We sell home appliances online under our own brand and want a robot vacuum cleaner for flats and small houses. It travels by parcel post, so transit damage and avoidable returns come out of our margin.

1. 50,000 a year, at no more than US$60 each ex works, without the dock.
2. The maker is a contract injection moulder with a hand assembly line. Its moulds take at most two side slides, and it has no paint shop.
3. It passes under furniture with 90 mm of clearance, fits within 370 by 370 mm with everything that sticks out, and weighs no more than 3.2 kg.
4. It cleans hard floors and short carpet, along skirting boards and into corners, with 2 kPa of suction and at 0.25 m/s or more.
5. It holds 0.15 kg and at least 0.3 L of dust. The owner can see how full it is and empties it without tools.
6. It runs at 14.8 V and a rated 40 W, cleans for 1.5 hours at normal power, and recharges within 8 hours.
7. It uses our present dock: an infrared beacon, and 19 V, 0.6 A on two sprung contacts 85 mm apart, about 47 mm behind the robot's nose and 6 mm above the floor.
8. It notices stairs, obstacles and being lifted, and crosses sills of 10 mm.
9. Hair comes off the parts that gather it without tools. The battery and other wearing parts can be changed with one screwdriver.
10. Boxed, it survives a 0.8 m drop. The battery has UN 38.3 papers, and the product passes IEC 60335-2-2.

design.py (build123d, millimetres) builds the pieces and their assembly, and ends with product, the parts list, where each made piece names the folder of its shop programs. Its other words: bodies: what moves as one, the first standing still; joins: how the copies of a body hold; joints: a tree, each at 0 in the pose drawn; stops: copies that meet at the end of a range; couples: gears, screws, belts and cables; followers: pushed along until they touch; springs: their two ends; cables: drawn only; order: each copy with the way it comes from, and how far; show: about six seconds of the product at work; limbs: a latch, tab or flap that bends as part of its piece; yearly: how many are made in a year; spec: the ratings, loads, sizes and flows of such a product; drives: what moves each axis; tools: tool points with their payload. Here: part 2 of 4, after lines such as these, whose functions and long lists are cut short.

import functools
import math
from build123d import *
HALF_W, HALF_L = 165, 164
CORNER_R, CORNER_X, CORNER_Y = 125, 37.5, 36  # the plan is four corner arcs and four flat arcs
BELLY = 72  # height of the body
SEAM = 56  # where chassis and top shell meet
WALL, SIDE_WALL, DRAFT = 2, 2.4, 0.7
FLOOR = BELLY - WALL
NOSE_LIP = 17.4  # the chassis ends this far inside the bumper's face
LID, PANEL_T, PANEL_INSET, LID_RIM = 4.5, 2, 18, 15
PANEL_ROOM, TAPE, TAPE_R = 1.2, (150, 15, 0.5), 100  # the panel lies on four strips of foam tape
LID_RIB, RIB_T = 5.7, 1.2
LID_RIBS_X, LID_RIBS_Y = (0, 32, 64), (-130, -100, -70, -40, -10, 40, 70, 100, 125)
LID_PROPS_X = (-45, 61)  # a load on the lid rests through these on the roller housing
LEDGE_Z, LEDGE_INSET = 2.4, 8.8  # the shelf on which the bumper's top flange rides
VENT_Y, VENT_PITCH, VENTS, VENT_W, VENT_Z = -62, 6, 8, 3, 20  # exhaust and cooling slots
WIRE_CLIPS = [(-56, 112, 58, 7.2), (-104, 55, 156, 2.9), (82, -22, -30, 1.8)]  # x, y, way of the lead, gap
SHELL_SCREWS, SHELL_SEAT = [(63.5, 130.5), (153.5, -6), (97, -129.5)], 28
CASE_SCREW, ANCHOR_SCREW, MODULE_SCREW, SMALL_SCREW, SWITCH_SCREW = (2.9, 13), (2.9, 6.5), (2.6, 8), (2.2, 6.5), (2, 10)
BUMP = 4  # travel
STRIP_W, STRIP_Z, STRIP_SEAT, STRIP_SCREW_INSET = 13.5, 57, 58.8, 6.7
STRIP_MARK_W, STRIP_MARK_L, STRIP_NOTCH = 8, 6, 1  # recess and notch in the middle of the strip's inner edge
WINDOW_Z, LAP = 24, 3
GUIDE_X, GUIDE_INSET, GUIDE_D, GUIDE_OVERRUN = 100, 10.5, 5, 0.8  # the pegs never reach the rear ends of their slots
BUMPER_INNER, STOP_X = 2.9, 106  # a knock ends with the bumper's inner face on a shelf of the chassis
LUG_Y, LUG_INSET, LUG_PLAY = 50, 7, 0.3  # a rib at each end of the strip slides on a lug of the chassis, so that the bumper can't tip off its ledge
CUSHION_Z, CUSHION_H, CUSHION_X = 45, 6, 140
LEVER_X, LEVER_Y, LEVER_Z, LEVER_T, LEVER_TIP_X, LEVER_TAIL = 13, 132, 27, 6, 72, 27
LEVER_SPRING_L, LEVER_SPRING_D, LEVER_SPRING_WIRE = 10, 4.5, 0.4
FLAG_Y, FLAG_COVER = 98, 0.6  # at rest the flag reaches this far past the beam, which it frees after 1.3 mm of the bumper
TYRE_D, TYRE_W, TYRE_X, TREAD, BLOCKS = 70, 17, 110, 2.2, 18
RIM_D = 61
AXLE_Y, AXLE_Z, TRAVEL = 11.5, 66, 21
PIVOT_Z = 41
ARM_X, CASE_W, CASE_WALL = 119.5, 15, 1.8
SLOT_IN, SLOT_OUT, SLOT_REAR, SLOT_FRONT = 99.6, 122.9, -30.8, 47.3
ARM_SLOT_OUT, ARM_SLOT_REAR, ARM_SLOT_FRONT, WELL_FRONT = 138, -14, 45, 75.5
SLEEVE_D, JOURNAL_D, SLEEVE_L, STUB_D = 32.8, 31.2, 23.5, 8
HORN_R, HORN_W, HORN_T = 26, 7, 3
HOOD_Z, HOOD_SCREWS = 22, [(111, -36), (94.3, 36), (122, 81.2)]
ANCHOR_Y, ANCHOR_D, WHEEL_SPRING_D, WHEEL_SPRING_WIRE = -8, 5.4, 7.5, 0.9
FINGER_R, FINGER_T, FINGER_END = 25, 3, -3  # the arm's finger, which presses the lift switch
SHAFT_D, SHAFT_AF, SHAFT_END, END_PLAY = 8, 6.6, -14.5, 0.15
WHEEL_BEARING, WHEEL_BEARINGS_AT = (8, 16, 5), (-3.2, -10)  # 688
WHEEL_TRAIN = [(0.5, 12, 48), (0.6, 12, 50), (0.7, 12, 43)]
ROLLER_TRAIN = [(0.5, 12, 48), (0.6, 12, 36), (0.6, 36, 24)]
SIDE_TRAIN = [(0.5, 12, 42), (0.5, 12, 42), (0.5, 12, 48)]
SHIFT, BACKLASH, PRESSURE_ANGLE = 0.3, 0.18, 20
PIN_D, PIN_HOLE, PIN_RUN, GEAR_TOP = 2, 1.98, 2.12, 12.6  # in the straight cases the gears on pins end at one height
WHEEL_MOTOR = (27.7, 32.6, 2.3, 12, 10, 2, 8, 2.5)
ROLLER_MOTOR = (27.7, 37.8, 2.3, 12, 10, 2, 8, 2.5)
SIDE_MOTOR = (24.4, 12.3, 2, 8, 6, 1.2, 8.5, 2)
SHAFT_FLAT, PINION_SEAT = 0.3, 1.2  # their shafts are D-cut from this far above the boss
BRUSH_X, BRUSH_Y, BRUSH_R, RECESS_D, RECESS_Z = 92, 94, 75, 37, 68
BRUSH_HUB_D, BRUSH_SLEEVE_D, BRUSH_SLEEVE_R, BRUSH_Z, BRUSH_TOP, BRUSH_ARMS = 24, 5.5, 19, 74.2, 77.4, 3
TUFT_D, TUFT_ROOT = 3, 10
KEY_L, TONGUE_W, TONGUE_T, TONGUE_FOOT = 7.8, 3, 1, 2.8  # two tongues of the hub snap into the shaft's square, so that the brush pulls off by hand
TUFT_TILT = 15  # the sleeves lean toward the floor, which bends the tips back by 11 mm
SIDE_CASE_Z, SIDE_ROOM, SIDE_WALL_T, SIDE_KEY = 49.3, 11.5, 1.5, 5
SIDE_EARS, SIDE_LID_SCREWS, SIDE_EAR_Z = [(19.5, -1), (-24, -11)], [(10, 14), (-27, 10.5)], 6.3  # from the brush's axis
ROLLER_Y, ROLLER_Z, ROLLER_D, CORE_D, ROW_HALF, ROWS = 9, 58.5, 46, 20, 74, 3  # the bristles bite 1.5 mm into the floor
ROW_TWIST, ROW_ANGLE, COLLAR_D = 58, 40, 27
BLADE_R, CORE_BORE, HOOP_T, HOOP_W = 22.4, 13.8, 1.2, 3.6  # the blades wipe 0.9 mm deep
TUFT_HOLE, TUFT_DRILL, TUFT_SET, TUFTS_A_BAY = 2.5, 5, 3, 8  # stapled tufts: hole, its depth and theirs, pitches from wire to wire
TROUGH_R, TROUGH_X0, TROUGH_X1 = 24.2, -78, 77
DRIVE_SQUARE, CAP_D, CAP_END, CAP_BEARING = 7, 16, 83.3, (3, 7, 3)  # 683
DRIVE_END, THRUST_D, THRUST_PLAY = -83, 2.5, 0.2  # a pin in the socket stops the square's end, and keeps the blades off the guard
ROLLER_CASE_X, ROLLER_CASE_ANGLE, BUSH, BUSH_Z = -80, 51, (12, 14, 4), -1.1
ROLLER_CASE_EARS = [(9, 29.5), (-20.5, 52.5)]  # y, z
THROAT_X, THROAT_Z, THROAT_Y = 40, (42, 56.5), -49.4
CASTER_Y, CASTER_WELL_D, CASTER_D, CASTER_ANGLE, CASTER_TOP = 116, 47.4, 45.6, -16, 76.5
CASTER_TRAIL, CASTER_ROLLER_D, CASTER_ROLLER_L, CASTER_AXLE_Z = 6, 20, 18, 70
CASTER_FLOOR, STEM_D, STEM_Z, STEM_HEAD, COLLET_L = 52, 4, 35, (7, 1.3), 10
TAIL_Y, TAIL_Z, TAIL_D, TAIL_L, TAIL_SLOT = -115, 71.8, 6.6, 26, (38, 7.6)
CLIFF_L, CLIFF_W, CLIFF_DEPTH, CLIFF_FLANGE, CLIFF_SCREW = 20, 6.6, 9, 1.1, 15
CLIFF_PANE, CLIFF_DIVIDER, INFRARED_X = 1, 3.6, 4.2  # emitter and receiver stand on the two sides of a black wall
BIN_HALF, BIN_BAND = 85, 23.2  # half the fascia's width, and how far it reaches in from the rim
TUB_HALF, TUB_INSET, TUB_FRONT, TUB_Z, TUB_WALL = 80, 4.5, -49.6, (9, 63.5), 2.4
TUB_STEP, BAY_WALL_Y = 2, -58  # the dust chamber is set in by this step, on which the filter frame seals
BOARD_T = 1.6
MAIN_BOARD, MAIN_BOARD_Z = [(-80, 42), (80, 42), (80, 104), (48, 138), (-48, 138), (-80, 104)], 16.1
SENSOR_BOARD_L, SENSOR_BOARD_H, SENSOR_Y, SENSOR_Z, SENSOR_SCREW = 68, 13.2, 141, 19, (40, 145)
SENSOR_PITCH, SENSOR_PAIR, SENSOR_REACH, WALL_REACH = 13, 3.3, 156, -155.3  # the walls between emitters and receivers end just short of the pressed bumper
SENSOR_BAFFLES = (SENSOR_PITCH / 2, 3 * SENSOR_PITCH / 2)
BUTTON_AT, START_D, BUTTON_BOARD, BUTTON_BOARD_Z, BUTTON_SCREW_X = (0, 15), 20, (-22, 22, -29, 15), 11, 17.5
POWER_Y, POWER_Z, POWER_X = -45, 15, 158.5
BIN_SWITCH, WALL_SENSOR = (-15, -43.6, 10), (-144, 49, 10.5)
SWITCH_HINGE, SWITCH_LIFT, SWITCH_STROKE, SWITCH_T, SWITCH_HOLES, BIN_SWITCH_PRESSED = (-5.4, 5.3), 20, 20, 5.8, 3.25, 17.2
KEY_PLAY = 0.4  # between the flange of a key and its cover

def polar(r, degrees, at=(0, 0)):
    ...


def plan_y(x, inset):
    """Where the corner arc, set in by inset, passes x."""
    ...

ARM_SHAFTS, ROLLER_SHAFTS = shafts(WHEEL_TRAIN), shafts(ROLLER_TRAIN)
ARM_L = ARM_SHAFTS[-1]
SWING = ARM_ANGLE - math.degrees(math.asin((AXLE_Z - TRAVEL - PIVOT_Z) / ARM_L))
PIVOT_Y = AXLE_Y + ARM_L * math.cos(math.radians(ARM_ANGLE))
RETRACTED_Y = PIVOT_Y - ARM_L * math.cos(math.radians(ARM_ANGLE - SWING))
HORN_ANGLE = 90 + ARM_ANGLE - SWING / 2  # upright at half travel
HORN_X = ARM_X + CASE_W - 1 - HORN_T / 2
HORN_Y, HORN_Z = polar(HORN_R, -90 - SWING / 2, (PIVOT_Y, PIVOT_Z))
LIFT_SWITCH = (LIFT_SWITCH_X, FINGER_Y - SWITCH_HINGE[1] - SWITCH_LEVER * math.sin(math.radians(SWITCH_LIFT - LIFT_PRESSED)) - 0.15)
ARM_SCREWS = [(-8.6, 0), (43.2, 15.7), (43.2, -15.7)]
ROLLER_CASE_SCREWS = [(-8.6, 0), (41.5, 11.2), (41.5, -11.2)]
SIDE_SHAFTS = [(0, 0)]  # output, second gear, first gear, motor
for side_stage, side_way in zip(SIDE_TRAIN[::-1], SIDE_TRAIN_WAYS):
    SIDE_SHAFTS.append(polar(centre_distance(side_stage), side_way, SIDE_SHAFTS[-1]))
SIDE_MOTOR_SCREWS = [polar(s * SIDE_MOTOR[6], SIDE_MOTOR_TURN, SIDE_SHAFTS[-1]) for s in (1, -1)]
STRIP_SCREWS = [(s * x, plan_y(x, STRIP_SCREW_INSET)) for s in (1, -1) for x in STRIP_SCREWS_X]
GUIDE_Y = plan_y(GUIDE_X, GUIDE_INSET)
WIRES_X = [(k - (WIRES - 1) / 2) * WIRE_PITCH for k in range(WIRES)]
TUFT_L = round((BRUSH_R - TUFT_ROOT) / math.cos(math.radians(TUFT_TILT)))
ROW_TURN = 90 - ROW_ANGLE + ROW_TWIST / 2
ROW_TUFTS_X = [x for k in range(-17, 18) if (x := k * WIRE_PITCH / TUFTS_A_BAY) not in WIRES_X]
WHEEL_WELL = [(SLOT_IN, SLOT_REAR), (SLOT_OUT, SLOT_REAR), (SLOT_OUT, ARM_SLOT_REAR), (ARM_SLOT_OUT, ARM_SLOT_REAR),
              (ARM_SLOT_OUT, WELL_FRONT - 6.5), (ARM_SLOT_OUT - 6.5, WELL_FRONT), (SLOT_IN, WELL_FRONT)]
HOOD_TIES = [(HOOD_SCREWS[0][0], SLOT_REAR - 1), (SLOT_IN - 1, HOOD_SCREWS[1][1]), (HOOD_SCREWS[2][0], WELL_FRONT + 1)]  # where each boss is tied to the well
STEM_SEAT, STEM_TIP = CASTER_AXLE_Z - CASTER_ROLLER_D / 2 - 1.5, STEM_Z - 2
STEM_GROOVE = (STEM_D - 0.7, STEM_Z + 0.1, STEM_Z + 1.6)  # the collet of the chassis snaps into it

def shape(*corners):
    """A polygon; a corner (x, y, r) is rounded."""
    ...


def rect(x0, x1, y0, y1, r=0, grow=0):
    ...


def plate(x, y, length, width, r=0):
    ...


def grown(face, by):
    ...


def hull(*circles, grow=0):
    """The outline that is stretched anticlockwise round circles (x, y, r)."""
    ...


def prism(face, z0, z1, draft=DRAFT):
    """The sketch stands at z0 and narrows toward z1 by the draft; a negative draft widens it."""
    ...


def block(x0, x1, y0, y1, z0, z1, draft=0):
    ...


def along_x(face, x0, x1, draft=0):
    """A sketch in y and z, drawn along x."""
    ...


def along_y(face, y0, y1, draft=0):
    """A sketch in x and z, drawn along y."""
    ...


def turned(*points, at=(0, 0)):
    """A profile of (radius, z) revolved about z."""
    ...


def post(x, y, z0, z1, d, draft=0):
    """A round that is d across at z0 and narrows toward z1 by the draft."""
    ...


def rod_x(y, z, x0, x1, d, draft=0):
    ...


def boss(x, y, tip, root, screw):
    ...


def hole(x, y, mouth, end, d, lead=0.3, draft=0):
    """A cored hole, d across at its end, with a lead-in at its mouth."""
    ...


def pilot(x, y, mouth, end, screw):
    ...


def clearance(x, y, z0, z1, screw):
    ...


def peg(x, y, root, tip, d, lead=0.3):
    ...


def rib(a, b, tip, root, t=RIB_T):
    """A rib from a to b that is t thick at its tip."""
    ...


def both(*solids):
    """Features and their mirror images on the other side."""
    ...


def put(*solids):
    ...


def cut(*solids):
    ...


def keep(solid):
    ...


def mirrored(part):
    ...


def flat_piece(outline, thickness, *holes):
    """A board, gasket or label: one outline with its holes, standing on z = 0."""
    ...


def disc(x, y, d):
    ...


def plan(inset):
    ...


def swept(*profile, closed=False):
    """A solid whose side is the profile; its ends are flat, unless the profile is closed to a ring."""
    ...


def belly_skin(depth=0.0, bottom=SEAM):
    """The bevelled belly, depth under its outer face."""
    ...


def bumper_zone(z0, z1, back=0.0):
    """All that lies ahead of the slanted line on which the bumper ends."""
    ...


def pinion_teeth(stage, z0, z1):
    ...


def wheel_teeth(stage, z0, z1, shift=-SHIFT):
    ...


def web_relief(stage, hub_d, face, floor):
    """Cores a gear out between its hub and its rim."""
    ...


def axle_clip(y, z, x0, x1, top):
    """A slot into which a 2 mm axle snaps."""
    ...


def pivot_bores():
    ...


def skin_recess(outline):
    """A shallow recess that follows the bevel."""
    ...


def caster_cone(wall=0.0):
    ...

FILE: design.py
@functools.cache
def make_caster_body():
    seat, length, width = STEM_SEAT - 0.2, CASTER_ROLLER_L + 1, CASTER_ROLLER_D + 1.2
    with BuildPart() as body:
        put(caster_cone())
        cut(caster_cone(1.7))
        walls = [prism(plate(0, CASTER_TRAIL, length + 3, width + 3, 3.5), seat - 1.7, CASTER_TOP, -DRAFT), rib((-14.5, CASTER_TRAIL), (14.5, CASTER_TRAIL), CASTER_AXLE_Z - 3, CASTER_TOP, 5.4)]
        put(*[w.intersect(caster_cone(0.8)).solids()[0] for w in walls], post(0, 0, CASTER_FLOOR + 0.1, seat - 1, STEM_D + 4.4, -DRAFT))
        cut(prism(plate(0, CASTER_TRAIL, length, width, 2), seat, CASTER_TOP + 1, -DRAFT), hole(0, 0, seat, CASTER_FLOOR, STEM_D + 0.2),
            axle_clip(CASTER_TRAIL, CASTER_AXLE_Z, -13.1, 13.1, CASTER_TOP))
    return body.part


def make_caster_roller():
    r, half = CASTER_ROLLER_D / 2, CASTER_ROLLER_L / 2
    with BuildPart() as roller:
        with BuildSketch(Plane.XZ):
            with BuildLine():
                ThreePointArc((r - 1.5, -half), (r, 0), (r - 1.5, half))
                Polyline((r - 1.5, half), (1.2, half), (1.08, 0), (1.2, -half), (r - 1.5, -half))
            make_face()
        revolve(axis=Axis.Z)
        cut(*[turned((2.8, s * half), (r - 3, s * half), (r - 3.3, s), (3, s)) for s in (1, -1)])
    return roller.part


def make_caster_stem():
    r, (head_d, head_h), (groove_d, low, high) = STEM_D / 2, STEM_HEAD, STEM_GROOVE
    with BuildPart() as stem:
        put(turned((0, STEM_SEAT + head_h), (head_d / 2, STEM_SEAT + head_h, 0.3), (head_d / 2, STEM_SEAT), (0, STEM_SEAT)), peg(0, 0, STEM_SEAT, STEM_TIP, STEM_D))
        cut(turned((groove_d / 2, low), (r + 1, low), (r + 1, high), (groove_d / 2, high)))
    return stem.part


def make_rear_roller():
    r, half = TAIL_D / 2, TAIL_L / 2
    with BuildPart() as roller:
        with BuildSketch(Plane.XZ):
            with BuildLine():
                Polyline((1.25, -half), (r - 0.4, -half), (r, 0), (r - 0.4, half), (1.25, half), (1.08, 0), close=True)
            make_face()
        revolve(axis=Axis.Z)
    return roller.part


# Top shell

@functools.cache
def shell_skin(depth=0.0):
    if not depth:
        return swept((12, 0), (1, 0, 5), (0, SEAM))
    side, floor = SIDE_WALL * depth / WALL, LEDGE_Z - WALL + depth
    return swept((PANEL_INSET - 1, LID - WALL + depth), (PANEL_INSET - 5, floor), (1 + side, floor, 2.6), (side, SEAM + 0.1))


def vents():
    return both(*[block(120, HALF_W + 5, VENT_Y - k * VENT_PITCH, VENT_Y - k * VENT_PITCH - VENT_W, VENT_Z, SEAM + 1, -DRAFT) for k in range(VENTS)])


def bin_bay():
    return block(-BIN_HALF - 0.4, BIN_HALF + 0.4, -2 * HALF_L, TUB_FRONT + 1, LID, SEAM + 1, -DRAFT)


def power_recess():
    """Seat and cut-out of a 15 x 10.5 rocker switch."""
    return along_x(plate(POWER_Y, POWER_Z, 12, 16.4, 1.5), POWER_X, HALF_W + 5, -3).fuse(along_x(plate(POWER_Y, POWER_Z, 8.5, 13.7), POWER_X - 2.5, POWER_X))


@functools.cache
def make_top_shell():
    root = LID - 1
    with BuildPart() as shell:
        put(shell_skin())
        cut(shell_skin(WALL), prism(plan(PANEL_INSET), -1, PANEL_T + TAPE[2], 0), prism(plan(1.2), SEAM - 2, SEAM + 1, 0))
        cut(bumper_zone(-1, SEAM + 1, 0.5).cut(prism(plan(LID_RIM), -2, SEAM + 2, 0)))
        ledge = swept((LEDGE_INSET, LEDGE_Z), (LEDGE_INSET, LID + 0.2), (PANEL_INSET + 1, LID + 0.2), (PANEL_INSET + 1, LEDGE_Z), closed=True)
        nose = swept((NOSE_LIP - 0.4, root), (NOSE_LIP + 0.05, SEAM), (NOSE_LIP + 1.3, SEAM), (NOSE_LIP + 1.75, root), closed=True)
        walls = [nose.intersect(block(66, HALF_W, 88, HALF_L, 0, SEAM, DRAFT)).solids()[0], rib((BIN_HALF + 1.6, BAY_WALL_Y), (BIN_HALF + 1.6, -HALF_L + 13), SEAM, 1.5, 1.9)]
        walls[1] = walls[1].intersect(shell_skin(WALL / 2)).solids()[0]
        walls += [boss(x, y, SHELL_SEAT - 2, 2, CASE_SCREW).intersect(shell_skin(WALL / 2)).solids()[0] for x, y in SHELL_SCREWS]
        walls += [boss(*SENSOR_SCREW, SENSOR_Z, root, SMALL_SCREW), boss(BUTTON_SCREW_X, BUTTON_AT[1], BUTTON_BOARD_Z - BOARD_T, root, SMALL_SCREW)]
        walls += [rib((x, -140), (x, 126), LID_RIB, root) for x in LID_RIBS_X[1:]] + [rib((x, -92), (x, 92), LID_RIB, root) for x in (96, 126)]
        walls += [rib((0, y), (96 if abs(y) < 110 else 64, y), LID_RIB, root) for y in LID_RIBS_Y]
        walls += [rib((96, y), (126, y), LID_RIB, root) for y in (-70, -40, 40, 70)]
        spine = [rib((0, a), (0, b), LID_RIB, root) for a, b in ((-140, -10), (40, 144))]
        crest = ROLLER_Z - TROUGH_R - WALL - 0.3
        props = [rib(polar(4, a, (x, ROLLER_Y)), polar(-4, a, (x, ROLLER_Y)), crest, root) for x in LID_PROPS_X for a in (0, 90)]
        x, y, z = BIN_SWITCH
        switch_seat = [rib((x - 6, y), (x + 2, y), z, root, 2.4), peg(x - SWITCH_HOLES, y, z - 1, z + 4, 2.1), boss(x + SWITCH_HOLES, y, z, root, SWITCH_SCREW)]
        switch_pilot = pilot(x + SWITCH_HOLES, y, z, LID, SWITCH_SCREW)
        x, y, z = WALL_SENSOR
        sensor_posts = [rib((x - 2.3, y + k), (x + 2.3, y + k), z + 4.2, root, 3.6) for k in (-CLIFF_L / 2 - 2, CLIFF_SCREW + 3)]
        sensor_posts += [rib((x - 0.8, y), (WALL_REACH, y), z + 4.2, LEDGE_Z, CLIFF_DIVIDER - 0.4)]  # parts the wall sensor's emitter from its receiver
        clips = [Location((u, v, 0), (0, 0, way)) * rib((-2, s * (gap / 2 + 0.7)), (2, s * (gap / 2 + 0.7)), LID + 5, root, 1.4) for u, v, way, gap in WIRE_CLIPS for s in (1, -1)]
        board_rest = rib((-8, -10), (8, -10), BUTTON_BOARD_Z - BOARD_T, root, 1.6)
        power_pad = block(POWER_X - 1.9, HALF_W, POWER_Y - 7.5, POWER_Y + 7.5, POWER_Z + 10, 1.5, -DRAFT).intersect(shell_skin(WALL / 2)).solids()[0]
        put(ledge.intersect(bumper_zone(0, SEAM, 1)).solids()[0], *both(*walls), *spine, *props, *switch_seat, *sensor_posts, *clips, board_rest, power_pad, post(*BUTTON_AT, 0, root, START_D + 6))
        cut(bin_bay().cut(prism(plan(PANEL_INSET - 1), 0, BELLY, 0)), *vents(), power_recess(), switch_pilot, post(*BUTTON_AT, -1, LID + 1, START_D + 0.7),
            block(x - 0.6, x + 0.6, y - CLIFF_L / 2 - 2.2, y + CLIFF_SCREW + 3.2, z - 4.2, z + 5),
            *both(*[pilot(x, y, SHELL_SEAT - 2, LID + 3, CASE_SCREW) for x, y in SHELL_SCREWS], pilot(*SENSOR_SCREW, SENSOR_Z, LID + 1, SMALL_SCREW),
                  pilot(BUTTON_SCREW_X, BUTTON_AT[1], BUTTON_BOARD_Z - BOARD_T, LID - 0.7, SMALL_SCREW)))
    return shell.part


def make_top_panel():
    return flat_piece(plan(PANEL_INSET + PANEL_ROOM), PANEL_T, disc(*BUTTON_AT, START_D + 6 + 2 * PANEL_ROOM))


def make_lid_tape():
    length, width, thickness = TAPE
    return flat_piece(plate(0, 0, width, length, 3), thickness)


def make_start_button():
    r, flange, tip = START_D / 2, LID + KEY_PLAY, BUTTON_BOARD_Z - BOARD_T - 5
    with BuildPart() as button:
        put(turned((0, 0.3), (r - 0.1, 0.3, 0.6), (r, flange), (r + 1.3, flange), (r + 1.3, flange + 1.2), (r - 1.4, flange + 1.2), (r - 1.6, 2), (2.7, 2), (2.6, tip + 1), (0, tip + 1)))
        cut(hole(0, 0, tip + 1, tip, 3.46, 0.2))  # pressed on the switch's plunger; the flange keeps it in
    return button.part


# Bumper

def bumper_band(*profile):
    return swept(*profile, closed=True).intersect(bumper_zone(-1, BELLY, -BUMP - 0.9)).solids()[0]


@functools.cache
def make_bumper():
    with BuildPart() as bumper:
        put(swept((0.2, STRIP_Z), (BUMPER_INNER, STRIP_Z), (2.55, WINDOW_Z - LAP), (1.6, WINDOW_Z - LAP), (1.6, WINDOW_Z), (0.5, WINDOW_Z), closed=True))
        keep(Pos(0, 0, STRIP_Z) * bumper_zone(0, -STRIP_Z, -BUMP - 0.9).mirror(Plane.XY.offset(-STRIP_Z / 2)))
        for x, y in STRIP_SCREWS:
            out = math.degrees(math.atan2(y - CORNER_Y, x - math.copysign(CORNER_X, x)))
            put(boss(x, y, STRIP_Z - 7, STRIP_Z, SMALL_SCREW), rib((x, y), polar(STRIP_SCREW_INSET - 1.5, out, (x, y)), STRIP_Z - 6.5, STRIP_Z, 2.4))
        cut(*[pilot(x, y, STRIP_Z, STRIP_Z - 6, SMALL_SCREW) for x, y in STRIP_SCREWS])
    return bumper.part


@functools.cache
def make_bumper_window():
    with BuildPart() as window:
        put(bumper_band((0.5, WINDOW_Z), (1, 0, 4), (LID_RIM - BUMP - 0.4, 0), (LID_RIM - BUMP - 0.4, LEDGE_Z - 0.3), (3, LEDGE_Z - 0.3, 1.8), (2.6, WINDOW_Z - LAP), (1.58, WINDOW_Z - LAP), (1.58, WINDOW_Z)))
    return window.part


@functools.cache
def make_bumper_strip():
    with BuildPart() as strip:
        put(belly_skin(0.0, STRIP_Z))
        cut(belly_skin(WALL))
        guide, out = (GUIDE_X, GUIDE_Y), math.degrees(math.atan2(GUIDE_Y - CORNER_Y, GUIDE_X - CORNER_X))
        gussets = [rib(guide, polar(reach, out + turn, guide), SEAM + 2.1, BELLY, 1.4) for turn, reach in ((0, GUIDE_INSET - 1.5), (80, 8), (-80, 8))]
        hidden = [post(x, y, STRIP_Z, BELLY, 6.8, -DRAFT) for x, y in STRIP_SCREWS] + both(post(*guide, SEAM + 2.1, BELLY, GUIDE_D + 0.7, -DRAFT), *gussets)
        hidden += both(rib((HALF_W - 2 * STRIP_W, LUG_Y), (HALF_W, LUG_Y), SEAM + WALL + LUG_PLAY, BELLY))
        put(*[s.intersect(belly_skin(WALL / 2)).solids()[0] for s in hidden], *both(peg(*guide, SEAM + 2.2, SEAM - 0.6, GUIDE_D, 0.5)))
        cut(prism(plan(STRIP_W), SEAM - 2, BELLY + 1, 0), *[s for x, y in STRIP_SCREWS for s in (post(x, y, STRIP_SEAT, BELLY, 4.5, -1.5), clearance(x, y, SEAM, BELLY, SMALL_SCREW))],
            *both(post(*guide, SEAM - 1, SEAM + 5.5, 2, DRAFT)))
        cut(skin_recess(plate(0, HALF_L - STRIP_W, STRIP_MARK_W, 2 * STRIP_MARK_L, 1)), prism(plate(0, HALF_L - STRIP_W, STRIP_MARK_W - 0.4, 2 * STRIP_NOTCH, 0.5), SEAM, BELLY, 0))
        keep(bumper_zone(SEAM - 2, BELLY, -BUMP - 0.5))
    return strip.part


def make_bumper_cushion():
    face = lambda z: 0.2 + 0.3 * (STRIP_Z - z) / (STRIP_Z - WINDOW_Z)
    low, high = CUSHION_Z, CUSHION_Z + CUSHION_H
    with BuildPart() as cushion:
        put(swept((face(high), high), (-0.8, high - 0.8), (-0.8, low + 0.8), (face(low), low), closed=True))
        keep(block(-CUSHION_X, CUSHION_X, CORNER_Y * 2, 2 * HALF_L, 0, BELLY))
    return cushion.part


@functools.cache
def make_left_bump_lever():  # its origin is on the pivot
    mid, tip_r = LEVER_Z + LEVER_T / 2, 3
    tip = (LEVER_TIP_X - LEVER_X, plan_y(LEVER_TIP_X, 2.66 + tip_r) - LEVER_Y)
    flag = FLAG_Y - LEVER_Y
    with BuildPart() as lever:
        for face, web in ((LEVER_Z, mid - 1), (LEVER_Z + LEVER_T, mid + 1)):
            put(prism(hull((0, 0, 1.5), (*tip, 1.2)), mid, face), post(*tip, mid, face, 2 * tip_r, 1), block(-1.5, 1.5, flag - 2, 0, mid, face, DRAFT),
                prism(hull((0, 0, 4.4), (*tip, 2.4)), mid, web, 0), prism(hull((1.6, 0, 2.8), (0.4, flag + 2, 1.4)), mid, web, 0))
        put(*[post(0, 0, mid, face, 9.4, 1) for face in (MAIN_BOARD_Z + 0.4, LEVER_Z + LEVER_T)], rod_x(-LEVER_TAIL, mid, 0, -4.5, LEVER_SPRING_D - 1.2, 5),
            block(-1.3, FLAG_COVER + 0.1, flag - 0.7, flag + 0.7, LEVER_Z, MAIN_BOARD_Z + 2.6, DRAFT))
        cut(post(0, 0, MAIN_BOARD_Z, LEVER_Z + LEVER_T, 5.65, -DRAFT), post(*tip, LEVER_Z, LEVER_Z + LEVER_T, 2.8, -1))
    return lever.part


def make_right_bump_lever():
    return mirrored(make_left_bump_lever())


def make_sensor_holder():  # light baffles and slots for the front sensor board
    x, y = SENSOR_SCREW
    with BuildPart() as holder:
        put(*[prism(rect(-half, half, SENSOR_Y - 1.8, front, 2), SENSOR_Z, SENSOR_Z + 1.8, 0) for half, front in ((x + 4, SENSOR_Y + 10), (SENSOR_PITCH + 4, SENSOR_REACH))])
        put(*both(rib((SENSOR_PITCH, SENSOR_Y + BOARD_T + 0.3), (SENSOR_PITCH, SENSOR_REACH - 0.3), LID_RIB + 0.5, SENSOR_Z + 1, 2.4)))
        put(*both(rib((SENSOR_BOARD_L / 2, SENSOR_Y - 1.5), (SENSOR_BOARD_L / 2, SENSOR_Y + 9), LID_RIB + 0.5, SENSOR_Z + 1, 3.6),
                  *[rib((k, SENSOR_Y + BOARD_T + 0.3), (k, SENSOR_Y + 9), LID_RIB + 0.5, SENSOR_Z + 1) for k in SENSOR_BAFFLES]))
        cut(block(-SENSOR_BOARD_L / 2 - 0.2, SENSOR_BOARD_L / 2 + 0.2, SENSOR_Y - 0.05, SENSOR_Y + BOARD_T + 0.2, SENSOR_Z, 0, -DRAFT), *both(clearance(x, y, 0, BELLY, SMALL_SCREW)))
    return holder.part


# Wheel arms: x runs from the pivot to the axle, z outward from the motor's face

def case_outline(circles, grow=0.0):
    """The outline of a straight gear case round circles (distance, radius)."""
    row = [(u, 0, r) for u, r in circles]
    return hull(*row, *row[-2:0:-1], grow=grow)


ARM_ROOM = [(0, 11.3), (ARM_SHAFTS[2], 16.1), (ARM_L, 16.2)]
ROLLER_CASE_ROOM = [(0, 11.3), (ROLLER_SHAFTS[1], 13), (ROLLER_SHAFTS[2] + 4, 12.6), (ROLLER_SHAFTS[3], 8.8)]


def gear_case(room, screws, motor, pins):
    """The deep half of a gear case, with its screw bosses and the motor's holes."""
    rim, inner = CASE_W - 1, CASE_W - CASE_WALL
    with BuildPart() as case:
        for face in (0, rim):
            put(prism(case_outline(room, CASE_WALL + 0.1), CASE_WALL, face), *[post(x, y, CASE_WALL, face, 5.6, DRAFT) for x, y in screws[1:]])
        cut(prism(case_outline(room, 0.1), rim, CASE_WALL))
        put(*[boss(x, y, inner, 1, SMALL_SCREW) for x, y in screws], rib(screws[0], (-room[0][1] - 0.6, 0), inner, 1, 3), post(pins[0], 0, 4.4, 1, 4.6))
        cut(*[s for x, y in screws for s in (pilot(x, y, inner, 3, SMALL_SCREW), post(x, y, inner, CASE_W, 5.7))], hole(0, 0, 0, CASE_WALL + 1, motor[4] + 0.1),
            *[post(0, s * motor[6], -1, CASE_WALL + 1, motor[7] + 0.3) for s in (1, -1)])
    return case.part


def gear_cover(room, screws, pins):
    """The flat half: it plugs into the deep one, and holds the far ends of the pins in pads on which the gears run."""
    rim, inner, pad = CASE_W - 1, CASE_W - CASE_WALL, GEAR_TOP + 0.2
    with BuildPart() as cover:
        put(prism(case_outline(room, CASE_WALL), rim, CASE_W, 0), prism(case_outline(room), inner, rim, 0), *[post(x, y, inner, CASE_W, 5.3) for x, y in screws],
            *[s for u in pins for s in (post(u, 0, rim, CASE_W + 1.2, 5, 10), post(u, 0, pad, rim, 4.6))])
        cut(*[clearance(x, y, 0, CASE_W + 1, SMALL_SCREW) for x, y in screws], *[hole(u, 0, pad, CASE_W + 0.1, PIN_D + 0.04) for u in pins])
    return cover.part


@functools.cache
def make_left_arm():
    first, second = ARM_SHAFTS[1:3]
    bore, outer, width = WHEEL_BEARING
    near, far = WHEEL_BEARINGS_AT
    shoulder, horn = SLOT_IN + 0.3 - ARM_X, polar(HORN_R, HORN_ANGLE)
    lever = hull((0, 0, HORN_W / 2), (*horn, HORN_W / 2))
    root = prism(grown(lever, 0.05), 1, CASE_W - 1 - HORN_T).intersect(post(0, 0, CASE_WALL, CASE_W, SLEEVE_D, -1)).solids()[0]
    with BuildPart() as arm:
        put(gear_case(ARM_ROOM, ARM_SCREWS, WHEEL_MOTOR, (first, second)))
        put(turned((WHEEL_MOTOR[0] / 2 + 0.1, 0), (WHEEL_MOTOR[0] / 2 + 0.32, -SLEEVE_L), (JOURNAL_D / 2 - 0.4, -SLEEVE_L), (JOURNAL_D / 2 - 0.04, 0.4 - SLEEVE_L), (JOURNAL_D / 2, shoulder),
                   (SLEEVE_D / 2 - 0.2, shoulder), (SLEEVE_D / 2, CASE_WALL), (12.4, CASE_WALL), (12.4, 0)),  # sleeve round the motor: the inner pivot
            rib(polar(15, HORN_ANGLE), polar(FINGER_R, HORN_ANGLE), FINGER_END, CASE_WALL, FINGER_T), post(ARM_L, 0, 0.5, far, outer + 4.4, DRAFT), post(second, 0, 0.5, -2.2, 5.2, 5),
            *[s.cut(prism(case_outline(ARM_ROOM, 0.9), 0, CASE_W, 0)) for s in (prism(lever, CASE_W - 1, CASE_W - 1 - HORN_T, 0), root)])
        cut(hole(ARM_L, 0, near + width, near, outer - 0.04), hole(ARM_L, 0, far, far + width, outer - 0.04), post(ARM_L, 0, far, near, outer - 2.4),
            hole(first, 0, 4.4, 1, PIN_HOLE), hole(second, 0, CASE_WALL, -1, PIN_HOLE), post(*horn, 0, CASE_W, 2.6),
            post(*polar(13.9, HORN_ANGLE), CASE_W, 3, 2.6, DRAFT))
    return arm.part


def make_right_arm():
    with BuildPart() as arm:
        add(mirror(make_left_arm(), about=Plane.XZ, mode=Mode.PRIVATE))
    return arm.part


@functools.cache
def make_arm_cover():
    shoulder = ARM_SLOT_OUT - 0.3 - ARM_X
    with BuildPart() as cover:
        put(gear_cover(ARM_ROOM, ARM_SCREWS, ARM_SHAFTS[1:3]), post(0, 0, CASE_W - 0.5, shoulder, STUB_D + 2.6, 2), peg(0, 0, shoulder, shoulder + 2.6, STUB_D))
        cut(post(0, 0, CASE_W - 2, shoulder + 1, STUB_D - 3, 2))
    return cover.part


def shaft_flat(motor):
    """What is cut off a motor's shaft."""
    d = motor[2]
    return block(d / 2 - SHAFT_FLAT, d, -d, d, motor[5] + PINION_SEAT, motor[3] + 1)


def motor_pinion(stage, motor, top):  # pressed on the D-cut shaft as far as its shoulder
    seat = motor[5] + PINION_SEAT
    with BuildPart() as pinion:
        put(pinion_teeth(stage, seat, top))
        cut(hole(0, 0, seat, top, motor[2] - 0.05, 0.2).cut(shaft_flat(motor)))
    return pinion.part


def make_motor_pinion():
    return motor_pinion(WHEEL_TRAIN[0], WHEEL_MOTOR, 8.6)


@functools.cache
def make_first_gear():  # shared by the wheels and the roller
    with BuildPart() as gear:
        put(wheel_teeth(WHEEL_TRAIN[0], 4.55, 8.1), pinion_teeth(WHEEL_TRAIN[1], 8.1, GEAR_TOP))
        cut(web_relief(WHEEL_TRAIN[0], 5, 4.55, 6.3), hole(0, 0, 4.55, GEAR_TOP, PIN_RUN))
    return gear.part


@functools.cache
def make_second_gear():
    with BuildPart() as gear:
        put(pinion_teeth(WHEEL_TRAIN[2], 2.3, 8.9), wheel_teeth(WHEEL_TRAIN[1], 8.9, GEAR_TOP), post(0, 0, 2, GEAR_TOP, 4.6))
        cut(web_relief(WHEEL_TRAIN[1], 5, GEAR_TOP, 10.7), hole(0, 0, GEAR_TOP, 2, PIN_RUN))
    return gear.part


def hexagon(af):
    return shape(*[polar(af / math.sqrt(3), 60 * k) for k in range(6)])


def square(side, r=0):
    return shape(*[(*polar(side / math.sqrt(2), 90 * k), r) for k in range(4)])


@functools.cache
def make_axle_gear():  # the last gear and the wheel's shaft in one
    near, far = WHEEL_BEARINGS_AT
    seat, inner, r, land = near + WHEEL_BEARING[2], far + WHEEL_BEARING[2], SHAFT_D / 2, 2.6  # each bearing sits on a land without draft
    with BuildPart() as gear:
        put(wheel_teeth(WHEEL_TRAIN[2], 2.4, 8.3), post(0, 0, seat, 3, SHAFT_D + 2.4), prism(hexagon(SHAFT_AF), far, SHAFT_END),
            turned((0, seat), (r + 0.04, seat), (r + 0.01, near + land), (r + 0.01, near), (r - 0.015, inner), (r - 0.015, inner - land), (r - 0.05, far + 0.3), (r - 0.3, far), (0, far)))
        cut(web_relief(WHEEL_TRAIN[2], SHAFT_D + 2.4, 2.4, 6.1), post(0, 0, 8.3, far + 4, 4, 1), pilot(0, 0, SHAFT_END, SHAFT_END + 7, MODULE_SCREW))
    return gear.part


TYRE_IN, TYRE_OUT = TYRE_X - TYRE_W / 2 - ARM_X, TYRE_X + TYRE_W / 2 - ARM_X


def wheel_rim():
    """The seat over which the tyre is moulded, with its flange and six keys."""
    seat, flange = post(0, 0, TYRE_OUT - 0.1, TYRE_IN, RIM_D, DRAFT), post(0, 0, TYRE_OUT, TYRE_OUT - 1.2, RIM_D + 2.4)
    return seat.fuse(flange, *[Rot(0, 0, 60 * k) * block(RIM_D / 2 - 1, RIM_D / 2 + 0.7, -1.2, 1.2, TYRE_OUT - 0.1, TYRE_IN + 2, DRAFT) for k in range(6)])

@functools.cache
def make_wheel_hub():
    face, far = SHAFT_END - 2, WHEEL_BEARINGS_AT[1]
    with BuildPart() as hub:
        put(wheel_rim())
        cut(post(0, 0, TYRE_OUT, SHAFT_END, RIM_D - 4, 1), post(0, 0, TYRE_IN, face, RIM_D - 3.6, 10))
        put(post(0, 0, far - END_PLAY, SHAFT_END - 1, SHAFT_D + 2.4, -1), *[rib(polar(4.5, 60 * k), polar(RIM_D / 2 - 1, 60 * k), far - 1, SHAFT_END - 1) for k in range(6)])
        cut(prism(hexagon(SHAFT_AF + 0.1), far, SHAFT_END), clearance(0, 0, TYRE_IN, 0, MODULE_SCREW))
    return hub.part


@functools.cache
def make_tyre():
    middle, pitch = (TYRE_IN + TYRE_OUT) / 2, 360 / BLOCKS
    r, base = TYRE_D / 2, TYRE_D / 2 - TREAD
    with BuildPart() as tyre:
        for edge, first in ((TYRE_IN, 0), (TYRE_OUT, pitch / 2)):
            with BuildSketch(mode=Mode.PRIVATE) as row:
                with BuildLine():
                    for k in range(BLOCKS):
                        a = first + k * pitch
                        ThreePointArc(*[polar(r, a + f * pitch) for f in (-0.21, 0, 0.21)])
                        Line(polar(r, a + 0.21 * pitch), polar(base, a + 0.24 * pitch))
                        ThreePointArc(*[polar(base, a + f * pitch) for f in (0.24, 0.5, 0.76)])
                        Line(polar(base, a + 0.76 * pitch), polar(r, a + 0.79 * pitch))
                make_face()
            put(prism(row.face(), middle, edge, 1))
        cut(wheel_rim())
    return tyre.part


def swing_slot(width, x0, x1, rear_play):
    """A slot in the wheel housing for the horn, which its rear end stops, or for the finger."""
    reach, play = HORN_R + HORN_W, {-1: rear_play, 1: 0.4}
    edge = lambda s, r: polar(width / 2 + play[s], -90 + s * (SWING / 2 + 90), polar(r, -90 + s * SWING / 2, (PIVOT_Y, PIVOT_Z)))
    return along_x(shape(edge(1, 12), edge(1, reach), edge(-1, reach), edge(-1, 12)), x0 - 0.7, x1 + 0.7)


def hood_body(depth=0.0):
    """The wheel housing: a low box over the arm and an arch over the tyre."""
    outline = grown(shape(*WHEEL_WELL), WALL - depth) if depth < WALL else shape(*WHEEL_WELL)
    arch = rod_x(RETRACTED_Y + 0.6, AXLE_Z - TRAVEL, SLOT_IN - 4, ARM_SLOT_OUT, TYRE_D + 7.6 - 1.8 * depth)
    over_tyre = block(SLOT_IN - 5, ARM_X + 2.6 - depth, SLOT_REAR - 6, WELL_FRONT, PIVOT_Z, 0, DRAFT)
    roof = block(0, HALF_W, -HALF_L, HALF_L, PIVOT_Z + 1, HOOD_Z + 0.9 * depth).fuse(arch.intersect(over_tyre).solids()[0])
    return prism(outline, PIVOT_Z, 0).intersect(roof).solids()[0]


@functools.cache
def make_left_wheel_housing():
    x, y = LIFT_SWITCH
    with BuildPart() as hood:
        put(hood_body(), *[prism(hull((*a, 4), (*b, 4.5)), PIVOT_Z, PIVOT_Z - 2.6, 0) for a, b in zip(HOOD_SCREWS, HOOD_TIES)])
        put(post(HORN_X, ANCHOR_Y, HORN_Z - 1.2, HOOD_Z + 1, ANCHOR_D, -DRAFT), peg(x + SWITCH_HOLES, y, HOOD_Z + 1, HOOD_Z - 4, 2.1),
            rib((ARM_X + 1.5, ANCHOR_Y), (ARM_SLOT_OUT + 1, ANCHOR_Y), HORN_Z + 1.2, HOOD_Z + 1, 1.8),
            *[rib((HORN_X + s * 5.2, ARM_SLOT_REAR - 1), (HORN_X + s * 5.2, PIVOT_Y), HORN_Z + 1.2, HOOD_Z + 1, 1.4) for s in (1, -1)],  # a trough for the spring
            rib((HORN_X - 5.2, HORN_Y - 3.5), (HORN_X + 5.2, HORN_Y - 3.5), HOOD_Z - 2, HOOD_Z + 1, 4.4))
        cut(hood_body(WALL))
        rest = AXLE_Z - TRAVEL - ARM_ROOM[-1][1] - CASE_WALL - 0.25  # the robot's weight rests on the arm here, over the axle
        put(boss(x - SWITCH_HOLES, y, HOOD_Z + 4.5, HOOD_Z + 1, SWITCH_SCREW), rib((ARM_X + 1.5, RETRACTED_Y), (ARM_SLOT_OUT + 1, RETRACTED_Y), rest, HOOD_Z + 1, 2))
        cut(*pivot_bores(), swing_slot(HORN_W, HORN_X - HORN_T / 2, HORN_X + HORN_T / 2, 0.02), swing_slot(FINGER_T, ARM_X + FINGER_END, ARM_X + CASE_WALL, 0.4),
            pilot(x - SWITCH_HOLES, y, HOOD_Z, HOOD_Z + 4.6, SWITCH_SCREW), pilot(HORN_X, ANCHOR_Y, HORN_Z - 1.2, HOOD_Z + 0.4, CASE_SCREW),
            *[s for x, y in HOOD_SCREWS for s in (clearance(x, y, PIVOT_Z - 3, PIVOT_Z, MODULE_SCREW), post(x, y, PIVOT_Z - 0.8, PIVOT_Z, 5.7))])
    return hood.part


def make_right_wheel_housing():
    return mirrored(make_left_wheel_housing())


# Side brush drives: the origin is on the brush's axis, in the motor's face

SIDE_PLANES = (3.5, 6.6, 9.7)  # underside of each stage's wheel
SIDE_TOP, SIDE_STEP = SIDE_WALL_T + SIDE_ROOM, 5.5  # the lid, and the step on which the brush shaft runs


def side_outline(grow=0.0):
    output, second, first, _ = SIDE_SHAFTS
    return hull((*output, 13), (*SIDE_LID_SCREWS[0], 1.6), (*SIDE_MOTOR_SCREWS[0], 2.4), (*first, 11.5), (*SIDE_LID_SCREWS[1], 1.6), (*second, 11.5), grow=grow)


@functools.cache
def make_left_side_case():
    _, second, first, motor = SIDE_SHAFTS
    with BuildPart() as case:
        put(*[prism(side_outline(SIDE_WALL_T + 0.06), SIDE_EAR_Z, face) for face in (0, SIDE_TOP + 0.6)], *[prism(hull((x, y, 3.4), (0.6 * x, 0.3 * y, 5)), SIDE_EAR_Z, SIDE_EAR_Z - 1.8, 0) for x, y in SIDE_EARS])
        cut(prism(side_outline(0.1), SIDE_TOP + 0.6, SIDE_WALL_T))
        put(*[boss(x, y, SIDE_TOP, 1, SMALL_SCREW) for x, y in SIDE_LID_SCREWS], post(*first, SIDE_PLANES[0] - 0.1, 1, 4.6), post(*second, SIDE_PLANES[1] - 0.1, 1, 4.2, -DRAFT), post(0, 0, SIDE_STEP, 1, 7.8, -DRAFT))
        cut(*[pilot(x, y, SIDE_TOP, 3, SMALL_SCREW) for x, y in SIDE_LID_SCREWS], *[clearance(x, y, 0, SIDE_TOP, MODULE_SCREW) for x, y in SIDE_EARS],
            hole(*motor, 0, SIDE_WALL_T + 0.1, SIDE_MOTOR[4] + 0.1), *[post(x, y, -1, SIDE_WALL_T + 0.1, SIDE_MOTOR[7] + 0.3) for x, y in SIDE_MOTOR_SCREWS],
            hole(*first, SIDE_PLANES[0] - 0.1, 1, PIN_HOLE), hole(*second, SIDE_PLANES[1] - 0.1, 2, PIN_HOLE), hole(0, 0, SIDE_STEP, SIDE_WALL_T, 5.2, draft=DRAFT))
    return case.part


def make_right_side_case():
    return mirrored(make_left_side_case())


@functools.cache
def make_left_side_lid():
    _, second, first, _ = SIDE_SHAFTS
    top = SIDE_TOP + 1.6
    with BuildPart() as lid:
        put(prism(side_outline(SIDE_WALL_T), SIDE_TOP + 0.6, top, 0), prism(side_outline(), SIDE_TOP, top, 0), post(0, 0, top - 1, RECESS_Z - SIDE_CASE_Z - 0.1, SHAFT_D + 4.05, 1),
            post(*first, SIDE_PLANES[2] - 0.1, top - 1, 4.4, -DRAFT), post(*second, top - 1, top + 0.8, 5))
        cut(hole(0, 0, SIDE_TOP, RECESS_Z - SIDE_CASE_Z, SHAFT_D + 0.2, draft=DRAFT), hole(*first, SIDE_PLANES[2] - 0.1, SIDE_TOP + 0.1, PIN_D + 0.04), hole(*second, SIDE_TOP, SIDE_TOP + 1.2, PIN_D + 0.04),
            *[clearance(x, y, SIDE_TOP, top, SMALL_SCREW) for x, y in SIDE_LID_SCREWS])
    return lid.part


def make_right_side_lid():
    return mirrored(make_left_side_lid())


def make_side_pinion():
    return motor_pinion(SIDE_TRAIN[0], SIDE_MOTOR, 6.3)


@functools.cache
def make_side_gear():
    with BuildPart() as gear:
        put(wheel_teeth(SIDE_TRAIN[0], 0, 2.6), pinion_teeth(SIDE_TRAIN[1], 2.6, 5.9))
        cut(web_relief(SIDE_TRAIN[0], 5, 0, 1.1), hole(0, 0, 0, 6, PIN_RUN))
    return gear.part


def brush_barbs(z, play=0.0):
    """The barbs on the hub's tongues or, with some play, the notches of the shaft; its square starts at z."""
    r, half = SIDE_KEY / 2 - 0.38 - play, TONGUE_W / 2 - 0.2 + 2 * play
    barb = along_y(shape((r + 0.9, z + 5.5), (r + 0.48, z + 5.5), (r, z + 6.3), (r, z + 6.6), (r + 0.48, z + 7.08), (r + 0.9, z + 7.08)), -half, half)
    return [Rot(0, 0, turn) * barb for turn in (45, 225)]


@functools.cache
def make_brush_shaft():
    low, hub = SIDE_PLANES[2], RECESS_Z + 1 - SIDE_CASE_Z
    with BuildPart() as shaft:
        put(wheel_teeth(SIDE_TRAIN[2], low, low + 2.8), peg(0, 0, low, SIDE_WALL_T + 0.6, 5), post(0, 0, low, SIDE_STEP + 0.15, 7, DRAFT),
            post(0, 0, low + 1, SIDE_TOP - 0.15, SHAFT_D + 2), peg(0, 0, low + 1, hub, SHAFT_D), prism(square(SIDE_KEY, 0.6), hub, hub + KEY_L))
        cut(post(0, 0, hub + KEY_L, hub - 6, 1.8, DRAFT), post(0, 0, 0, low + 1, 1.9), *brush_barbs(hub, 0.1))
    return shaft.part


def sleeve_places():
    """The root of each tuft, with x along its sleeve."""
    z = BRUSH_Z - (BRUSH_HUB_D / 2 - TUFT_ROOT) * math.tan(math.radians(TUFT_TILT))
    return [Rot(0, 0, 360 / BRUSH_ARMS * k) * Pos(TUFT_ROOT, 0, z) * Rot(0, -TUFT_TILT, 0) for k in range(BRUSH_ARMS)]


@functools.cache
def make_brush_hub():
    low, top, r, reach = RECESS_Z + 1, BRUSH_TOP, BRUSH_HUB_D / 2, BRUSH_SLEEVE_R - TUFT_ROOT + 2
    mouth = BRUSH_Z + (BRUSH_SLEEVE_R - r) * math.tan(math.radians(TUFT_TILT))
    half = TONGUE_W / 2
    tongue = block(0, SIDE_KEY / 2 + TONGUE_T - 0.1, -half, half, top + 2, low, -DRAFT)
    slot = block(2, 4.4, -half - 0.8, half + 0.8, top + 1, low + TONGUE_FOOT, DRAFT).cut(tongue).solids()[0]  # frees a tongue on three sides
    with BuildPart() as hub:
        put(turned((0, low), (r - 0.2, low), (r, BRUSH_Z), (r - 0.1, top, 1.2), (0, top)))
        put(*[place * rod_x(0, 0, reach, -1, BRUSH_SLEEVE_D - 0.5, -1.5) for place in sleeve_places()])
        keep(turned((0, low), (BRUSH_SLEEVE_R - 0.2, low), (BRUSH_SLEEVE_R, mouth), (BRUSH_SLEEVE_R - 0.2, mouth + 6), (0, mouth + 6)))
        cut(prism(square(SIDE_KEY + 0.1, 0.5), low, top + 1), *[Rot(0, 0, turn) * slot for turn in (45, 225)],
            turned((5.6, low), (r - 1.8, low), (r - 2, low + 2.2), (5.8, low + 2.2)), *[post(*polar(7.9, 120 * k + a), low + 2, top - 1.5, 3.8, 1) for k in range(BRUSH_ARMS) for a in (39, 81)],
            *[place * rod_x(0, 0, 0, reach, TUFT_D) for place in sleeve_places()])
        put(*brush_barbs(low))
    return hub.part


def make_felt_washer():
    return flat_piece(disc(0, 0, SHAFT_D + 6.4), 1, disc(0, 0, SHAFT_D + 0.2))


@functools.cache
def make_tuft():
    spots = [(0, 0), *[polar(0.6, 60 * k + 10) for k in range(6)], *[polar(1.17, 30 * k + 25) for k in range(12)]]
    with BuildPart() as tuft:
        put(rod_x(0, 0, 0, BRUSH_SLEEVE_R - TUFT_ROOT + 1.5, TUFT_D))
        ends = [(Vector(BRUSH_SLEEVE_R - TUFT_ROOT + 1, y, z), Vector(TUFT_L - k % 3, 5.5 * y, 1.6 * z)) for k, (y, z) in enumerate(spots)]
        put(*[Plane(a, z_dir=b - a).location * block(-0.22, 0.22, -0.22, 0.22, 0, (b - a).length) for a, b in ends])
    return tuft.part


# Main roller: x runs along its axis

def row_place(x, turn=0.0):
    """The place of a blade or bristle row at x, turned by the row's twist; its y points outward."""
    return Pos(x, 0, 0) * Rot(turn + ROW_TWIST * (abs(x) / ROW_HALF - 0.5), 0, 0)


def row_body(corners, turn, half=ROW_HALF):
    """The two halves of a V; corners are (radius, sideways)."""
    return [Solid.make_loft([row_place(s * half * k / 6, turn) * Wire.make_polygon([(0, r, t) for r, t in corners]) for k in range(7)]) for s in (1, -1)]


def tuft_places():
    """The axis of each tuft, as z."""
    return [row_place(x, ROW_TURN + 360 / ROWS * k) * Rot(-90, 0, 0) for k in range(ROWS) for x in ROW_TUFTS_X]


@functools.cache
def make_roller_blade():
    """The three blades are one moulding over the core, tied round it by hoops under the guard wires and at both ends."""
    r = CORE_D / 2
    section = [(r - 1.5, -3.5), (r + 2.6, -0.9), (BLADE_R, -0.55), (BLADE_R, 0.55), (r + 2.6, 0.9), (r - 1.5, 3.5)]
    hoops = [(x - HOOP_W / 2, x + HOOP_W / 2) for x in WIRES_X] + [(s * (ROW_HALF - 2.1), s * (ROW_HALF - 0.1)) for s in (1, -1)]
    with BuildPart() as blades:
        put(*[half for k in range(ROWS) for half in row_body(section, 90 + 360 / ROWS * (k + 0.5))])
        cut(*[rod_x(0, 0, x - 1.6, x + 1.6, 2 * ROLLER_D).cut(rod_x(0, 0, x - 2, x + 2, 32)) for x in WIRES_X])
        put(*[rod_x(0, 0, *hoop, CORE_D + 2 * HOOP_T) for hoop in hoops])
        cut(rod_x(0, 0, -ROW_HALF - 1, ROW_HALF + 1, CORE_D))
    return blades.part


@functools.cache
def make_roller_tuft():
    r, root = CORE_D / 2, TUFT_HOLE + 0.04
    with BuildPart() as tuft:
        put(post(0, 0, r - TUFT_SET, r + 0.5, root), Solid.make_loft([Pos(0, 0, r + 0.5) * Wire.make_circle(root / 2), Pos(0, 0, ROLLER_D / 2) * Rot(0, 0, 90) * Wire.make_ellipse(2.8, 1.95)], ruled=True))
    return tuft.part


def roller_bore():
    return rod_x(0, 0, ROW_HALF + 0.2, 1 - ROW_HALF, CORE_BORE, 0.5).fuse(rod_x(0, 0, 2 - ROW_HALF, TROUGH_X0 - 3.5, 3.4, 1))


def roller_body():
    end, r = ROW_HALF + 0.2, COLLAR_D / 2
    return rod_x(0, 0, -end, end, CORE_D).fuse(Plane.YZ.location * turned((0, -end - 2.6), (r, -end - 1.7), (r, -end - 0.2), (CORE_D / 2 - 1, -end + 0.1), (0, -end)),
                                               along_x(square(DRIVE_SQUARE, 0.8), -end - 1, DRIVE_END))


@functools.cache
def make_roller_core(drilled=True):
    with BuildPart() as core:
        put(roller_body())
        cut(roller_bore())
        if drilled:
            cut(*[place * post(0, 0, CORE_D / 2 - TUFT_DRILL, CORE_D, TUFT_HOLE) for place in tuft_places()])
    return core.part


def make_roller_plug():  # closes the idle end and carries its pin; z runs outward
    end = ROW_HALF + 0.2
    with BuildPart() as plug:
        put(post(0, 0, end, end + 2, COLLAR_D), post(0, 0, end, end - 7, CORE_BORE - 0.08, 0.5))
        cut(turned((3.1, end + 2), (5.6, end + 2), (5.4, end - 5.4), (3.3, end - 5.4)), hole(0, 0, end + 2, end - 4.4, CAP_BEARING[0] - 0.04))
    return plug.part


def make_roller_cap():  # holds the bearing; its lip runs in the plug's groove against hair; z runs outward
    r, face, seat = CAP_D / 2, TROUGH_X1 + 0.3, TROUGH_X1 + 0.3 + CAP_BEARING[2]
    outline = shape((-r, -r, r - 0.01), (r, -r, r - 0.01), (r + 0.2, FLOOR - ROLLER_Z - 0.05), (-r - 0.2, FLOOR - ROLLER_Z - 0.05))
    with BuildPart() as cap:
        put(prism(outline, face, CAP_END), turned((3.8, face), (5.1, face), (5, face - 3.5), (3.9, face - 3.5)))
        cut(hole(0, 0, face, seat, CAP_BEARING[1] - 0.04), post(0, 0, seat, CAP_END - 1.2, CAP_BEARING[1] - 1.6),
            prism(grown(outline, -1.4), CAP_END, face + 1.5).cut(post(0, 0, CAP_END, face, CAP_BEARING[1] + 2.6, -1)))
    return cap.part


def roller_case_place():
    motor = polar(ROLLER_SHAFTS[-1], 180 + ROLLER_CASE_ANGLE, (ROLLER_Y, ROLLER_Z))
    return Plane((ROLLER_CASE_X, *motor), x_dir=(0, *polar(1, ROLLER_CASE_ANGLE)), z_dir=(-1, 0, 0))


def roller_case_ears():
    return [tuple(roller_case_place().to_local_coords(Vector(ROLLER_CASE_X, y, z)))[:2] for y, z in ROLLER_CASE_EARS]


@functools.cache
def make_roller_case():
    (_, first, idler, output), ears, (bore, outside, length) = ROLLER_SHAFTS, roller_case_ears(), BUSH
    with BuildPart() as case:
        put(gear_case(ROLLER_CASE_ROOM, ROLLER_CASE_SCREWS, ROLLER_MOTOR, (first, idler)), peg(output, 0, 1, -1.9, 17.4), post(output, 0, BUSH_Z + length, 1, 17), post(idler, 0, 8.3, 1, 3.2, -DRAFT),
            *[prism(hull((u, v, 3.6), (u, math.copysign(12.6, v), 5)), 0, CASE_WALL, 0).cut(prism(case_outline(ROLLER_CASE_ROOM, 0.9), -1, CASE_W, 0)) for u, v in ears])
        cut(hole(output, 0, BUSH_Z + length, BUSH_Z, outside - 0.04), post(output, 0, -2, BUSH_Z, bore + 0.5),  # a lip keeps the bush in
            hole(first, 0, 4.4, 1, PIN_HOLE), hole(idler, 0, 8.3, 1, PIN_HOLE, 0.1), *[clearance(u, v, -1, 3, MODULE_SCREW) for u, v in ears])
    return case.part


@functools.cache
def make_roller_case_cover():
    output = ROLLER_SHAFTS[3]
    with BuildPart() as cover:
        put(gear_cover(ROLLER_CASE_ROOM, ROLLER_CASE_SCREWS, ROLLER_SHAFTS[1:3]), post(output, 0, CASE_W - 1, CASE_W + 1.9, 7.6, 10))
        cut(hole(output, 0, CASE_W - CASE_WALL, CASE_W + 0.8, 4.2))
    return cover.part


@functools.cache
def make_idler_gear():
    with BuildPart() as gear:
        put(wheel_teeth(ROLLER_TRAIN[1], 8.7, GEAR_TOP), post(0, 0, 8.45, GEAR_TOP, 4.6))
        cut(web_relief(ROLLER_TRAIN[1], 5, 8.7, 10.8), hole(0, 0, GEAR_TOP, 8, PIN_RUN))
    return gear.part


@functools.cache
def make_socket_gear():  # its square socket drives the roller
    with BuildPart() as gear:
        put(wheel_teeth(ROLLER_TRAIN[2], 8.4, 12.7, SHIFT), peg(0, 0, 8.4, -1.9, BUSH[0] - 0.18), post(0, 0, BUSH_Z + BUSH[2] + 0.2, 8.4, 12.7, -DRAFT),
            post(0, 0, 12, 13, 6), peg(0, 0, 12, CASE_W + 0.2, 4))
        cut(prism(square(DRIVE_SQUARE + 0.7, 1), -2, 6), post(0, 0, 5, 10.6, 6.6, 2))
        put(post(0, 0, ROLLER_CASE_X - DRIVE_END + THRUST_PLAY, 11, THRUST_D, -DRAFT))
    return gear.part


def trough(grow=0.0, top=ROLLER_Z):
    """The half-round hollow of the roller housing, or its outside."""
    x0, x1, r = TROUGH_X0 - 2 * grow, TROUGH_X1 + grow, TROUGH_R + grow
    return rod_x(ROLLER_Y, ROLLER_Z, x0 - 1, x1 + 1, 2 * r).intersect(block(x0, x1, -HALF_L, HALF_L, top, 0, DRAFT)).solids()[0]


def throat():
    (low, high), half = THROAT_Z, THROAT_X
    return along_y(rect(-half, half, low, high, 3), THROAT_Y, ROLLER_Y - 8, DRAFT)


def cap_pocket(grow=0.0):
    r = CAP_D / 2 + 0.1 + grow
    corners = [(ROLLER_Y - r, ROLLER_Z - r, r - 0.01), (ROLLER_Y + r, ROLLER_Z - r, r - 0.01), (ROLLER_Y + r + 0.22, FLOOR + 1), (ROLLER_Y - r - 0.22, FLOOR + 1)]
    return along_x(shape(*corners), TROUGH_X1 - 1, CAP_END + 3).intersect(block(0, CAP_END + 0.3 + grow, -HALF_L, HALF_L, ROLLER_Z, 0, DRAFT).fuse(
        block(0, CAP_END + 0.3 + grow, -HALF_L, HALF_L, ROLLER_Z, BELLY, DRAFT if grow else -DRAFT))).solids()[0]
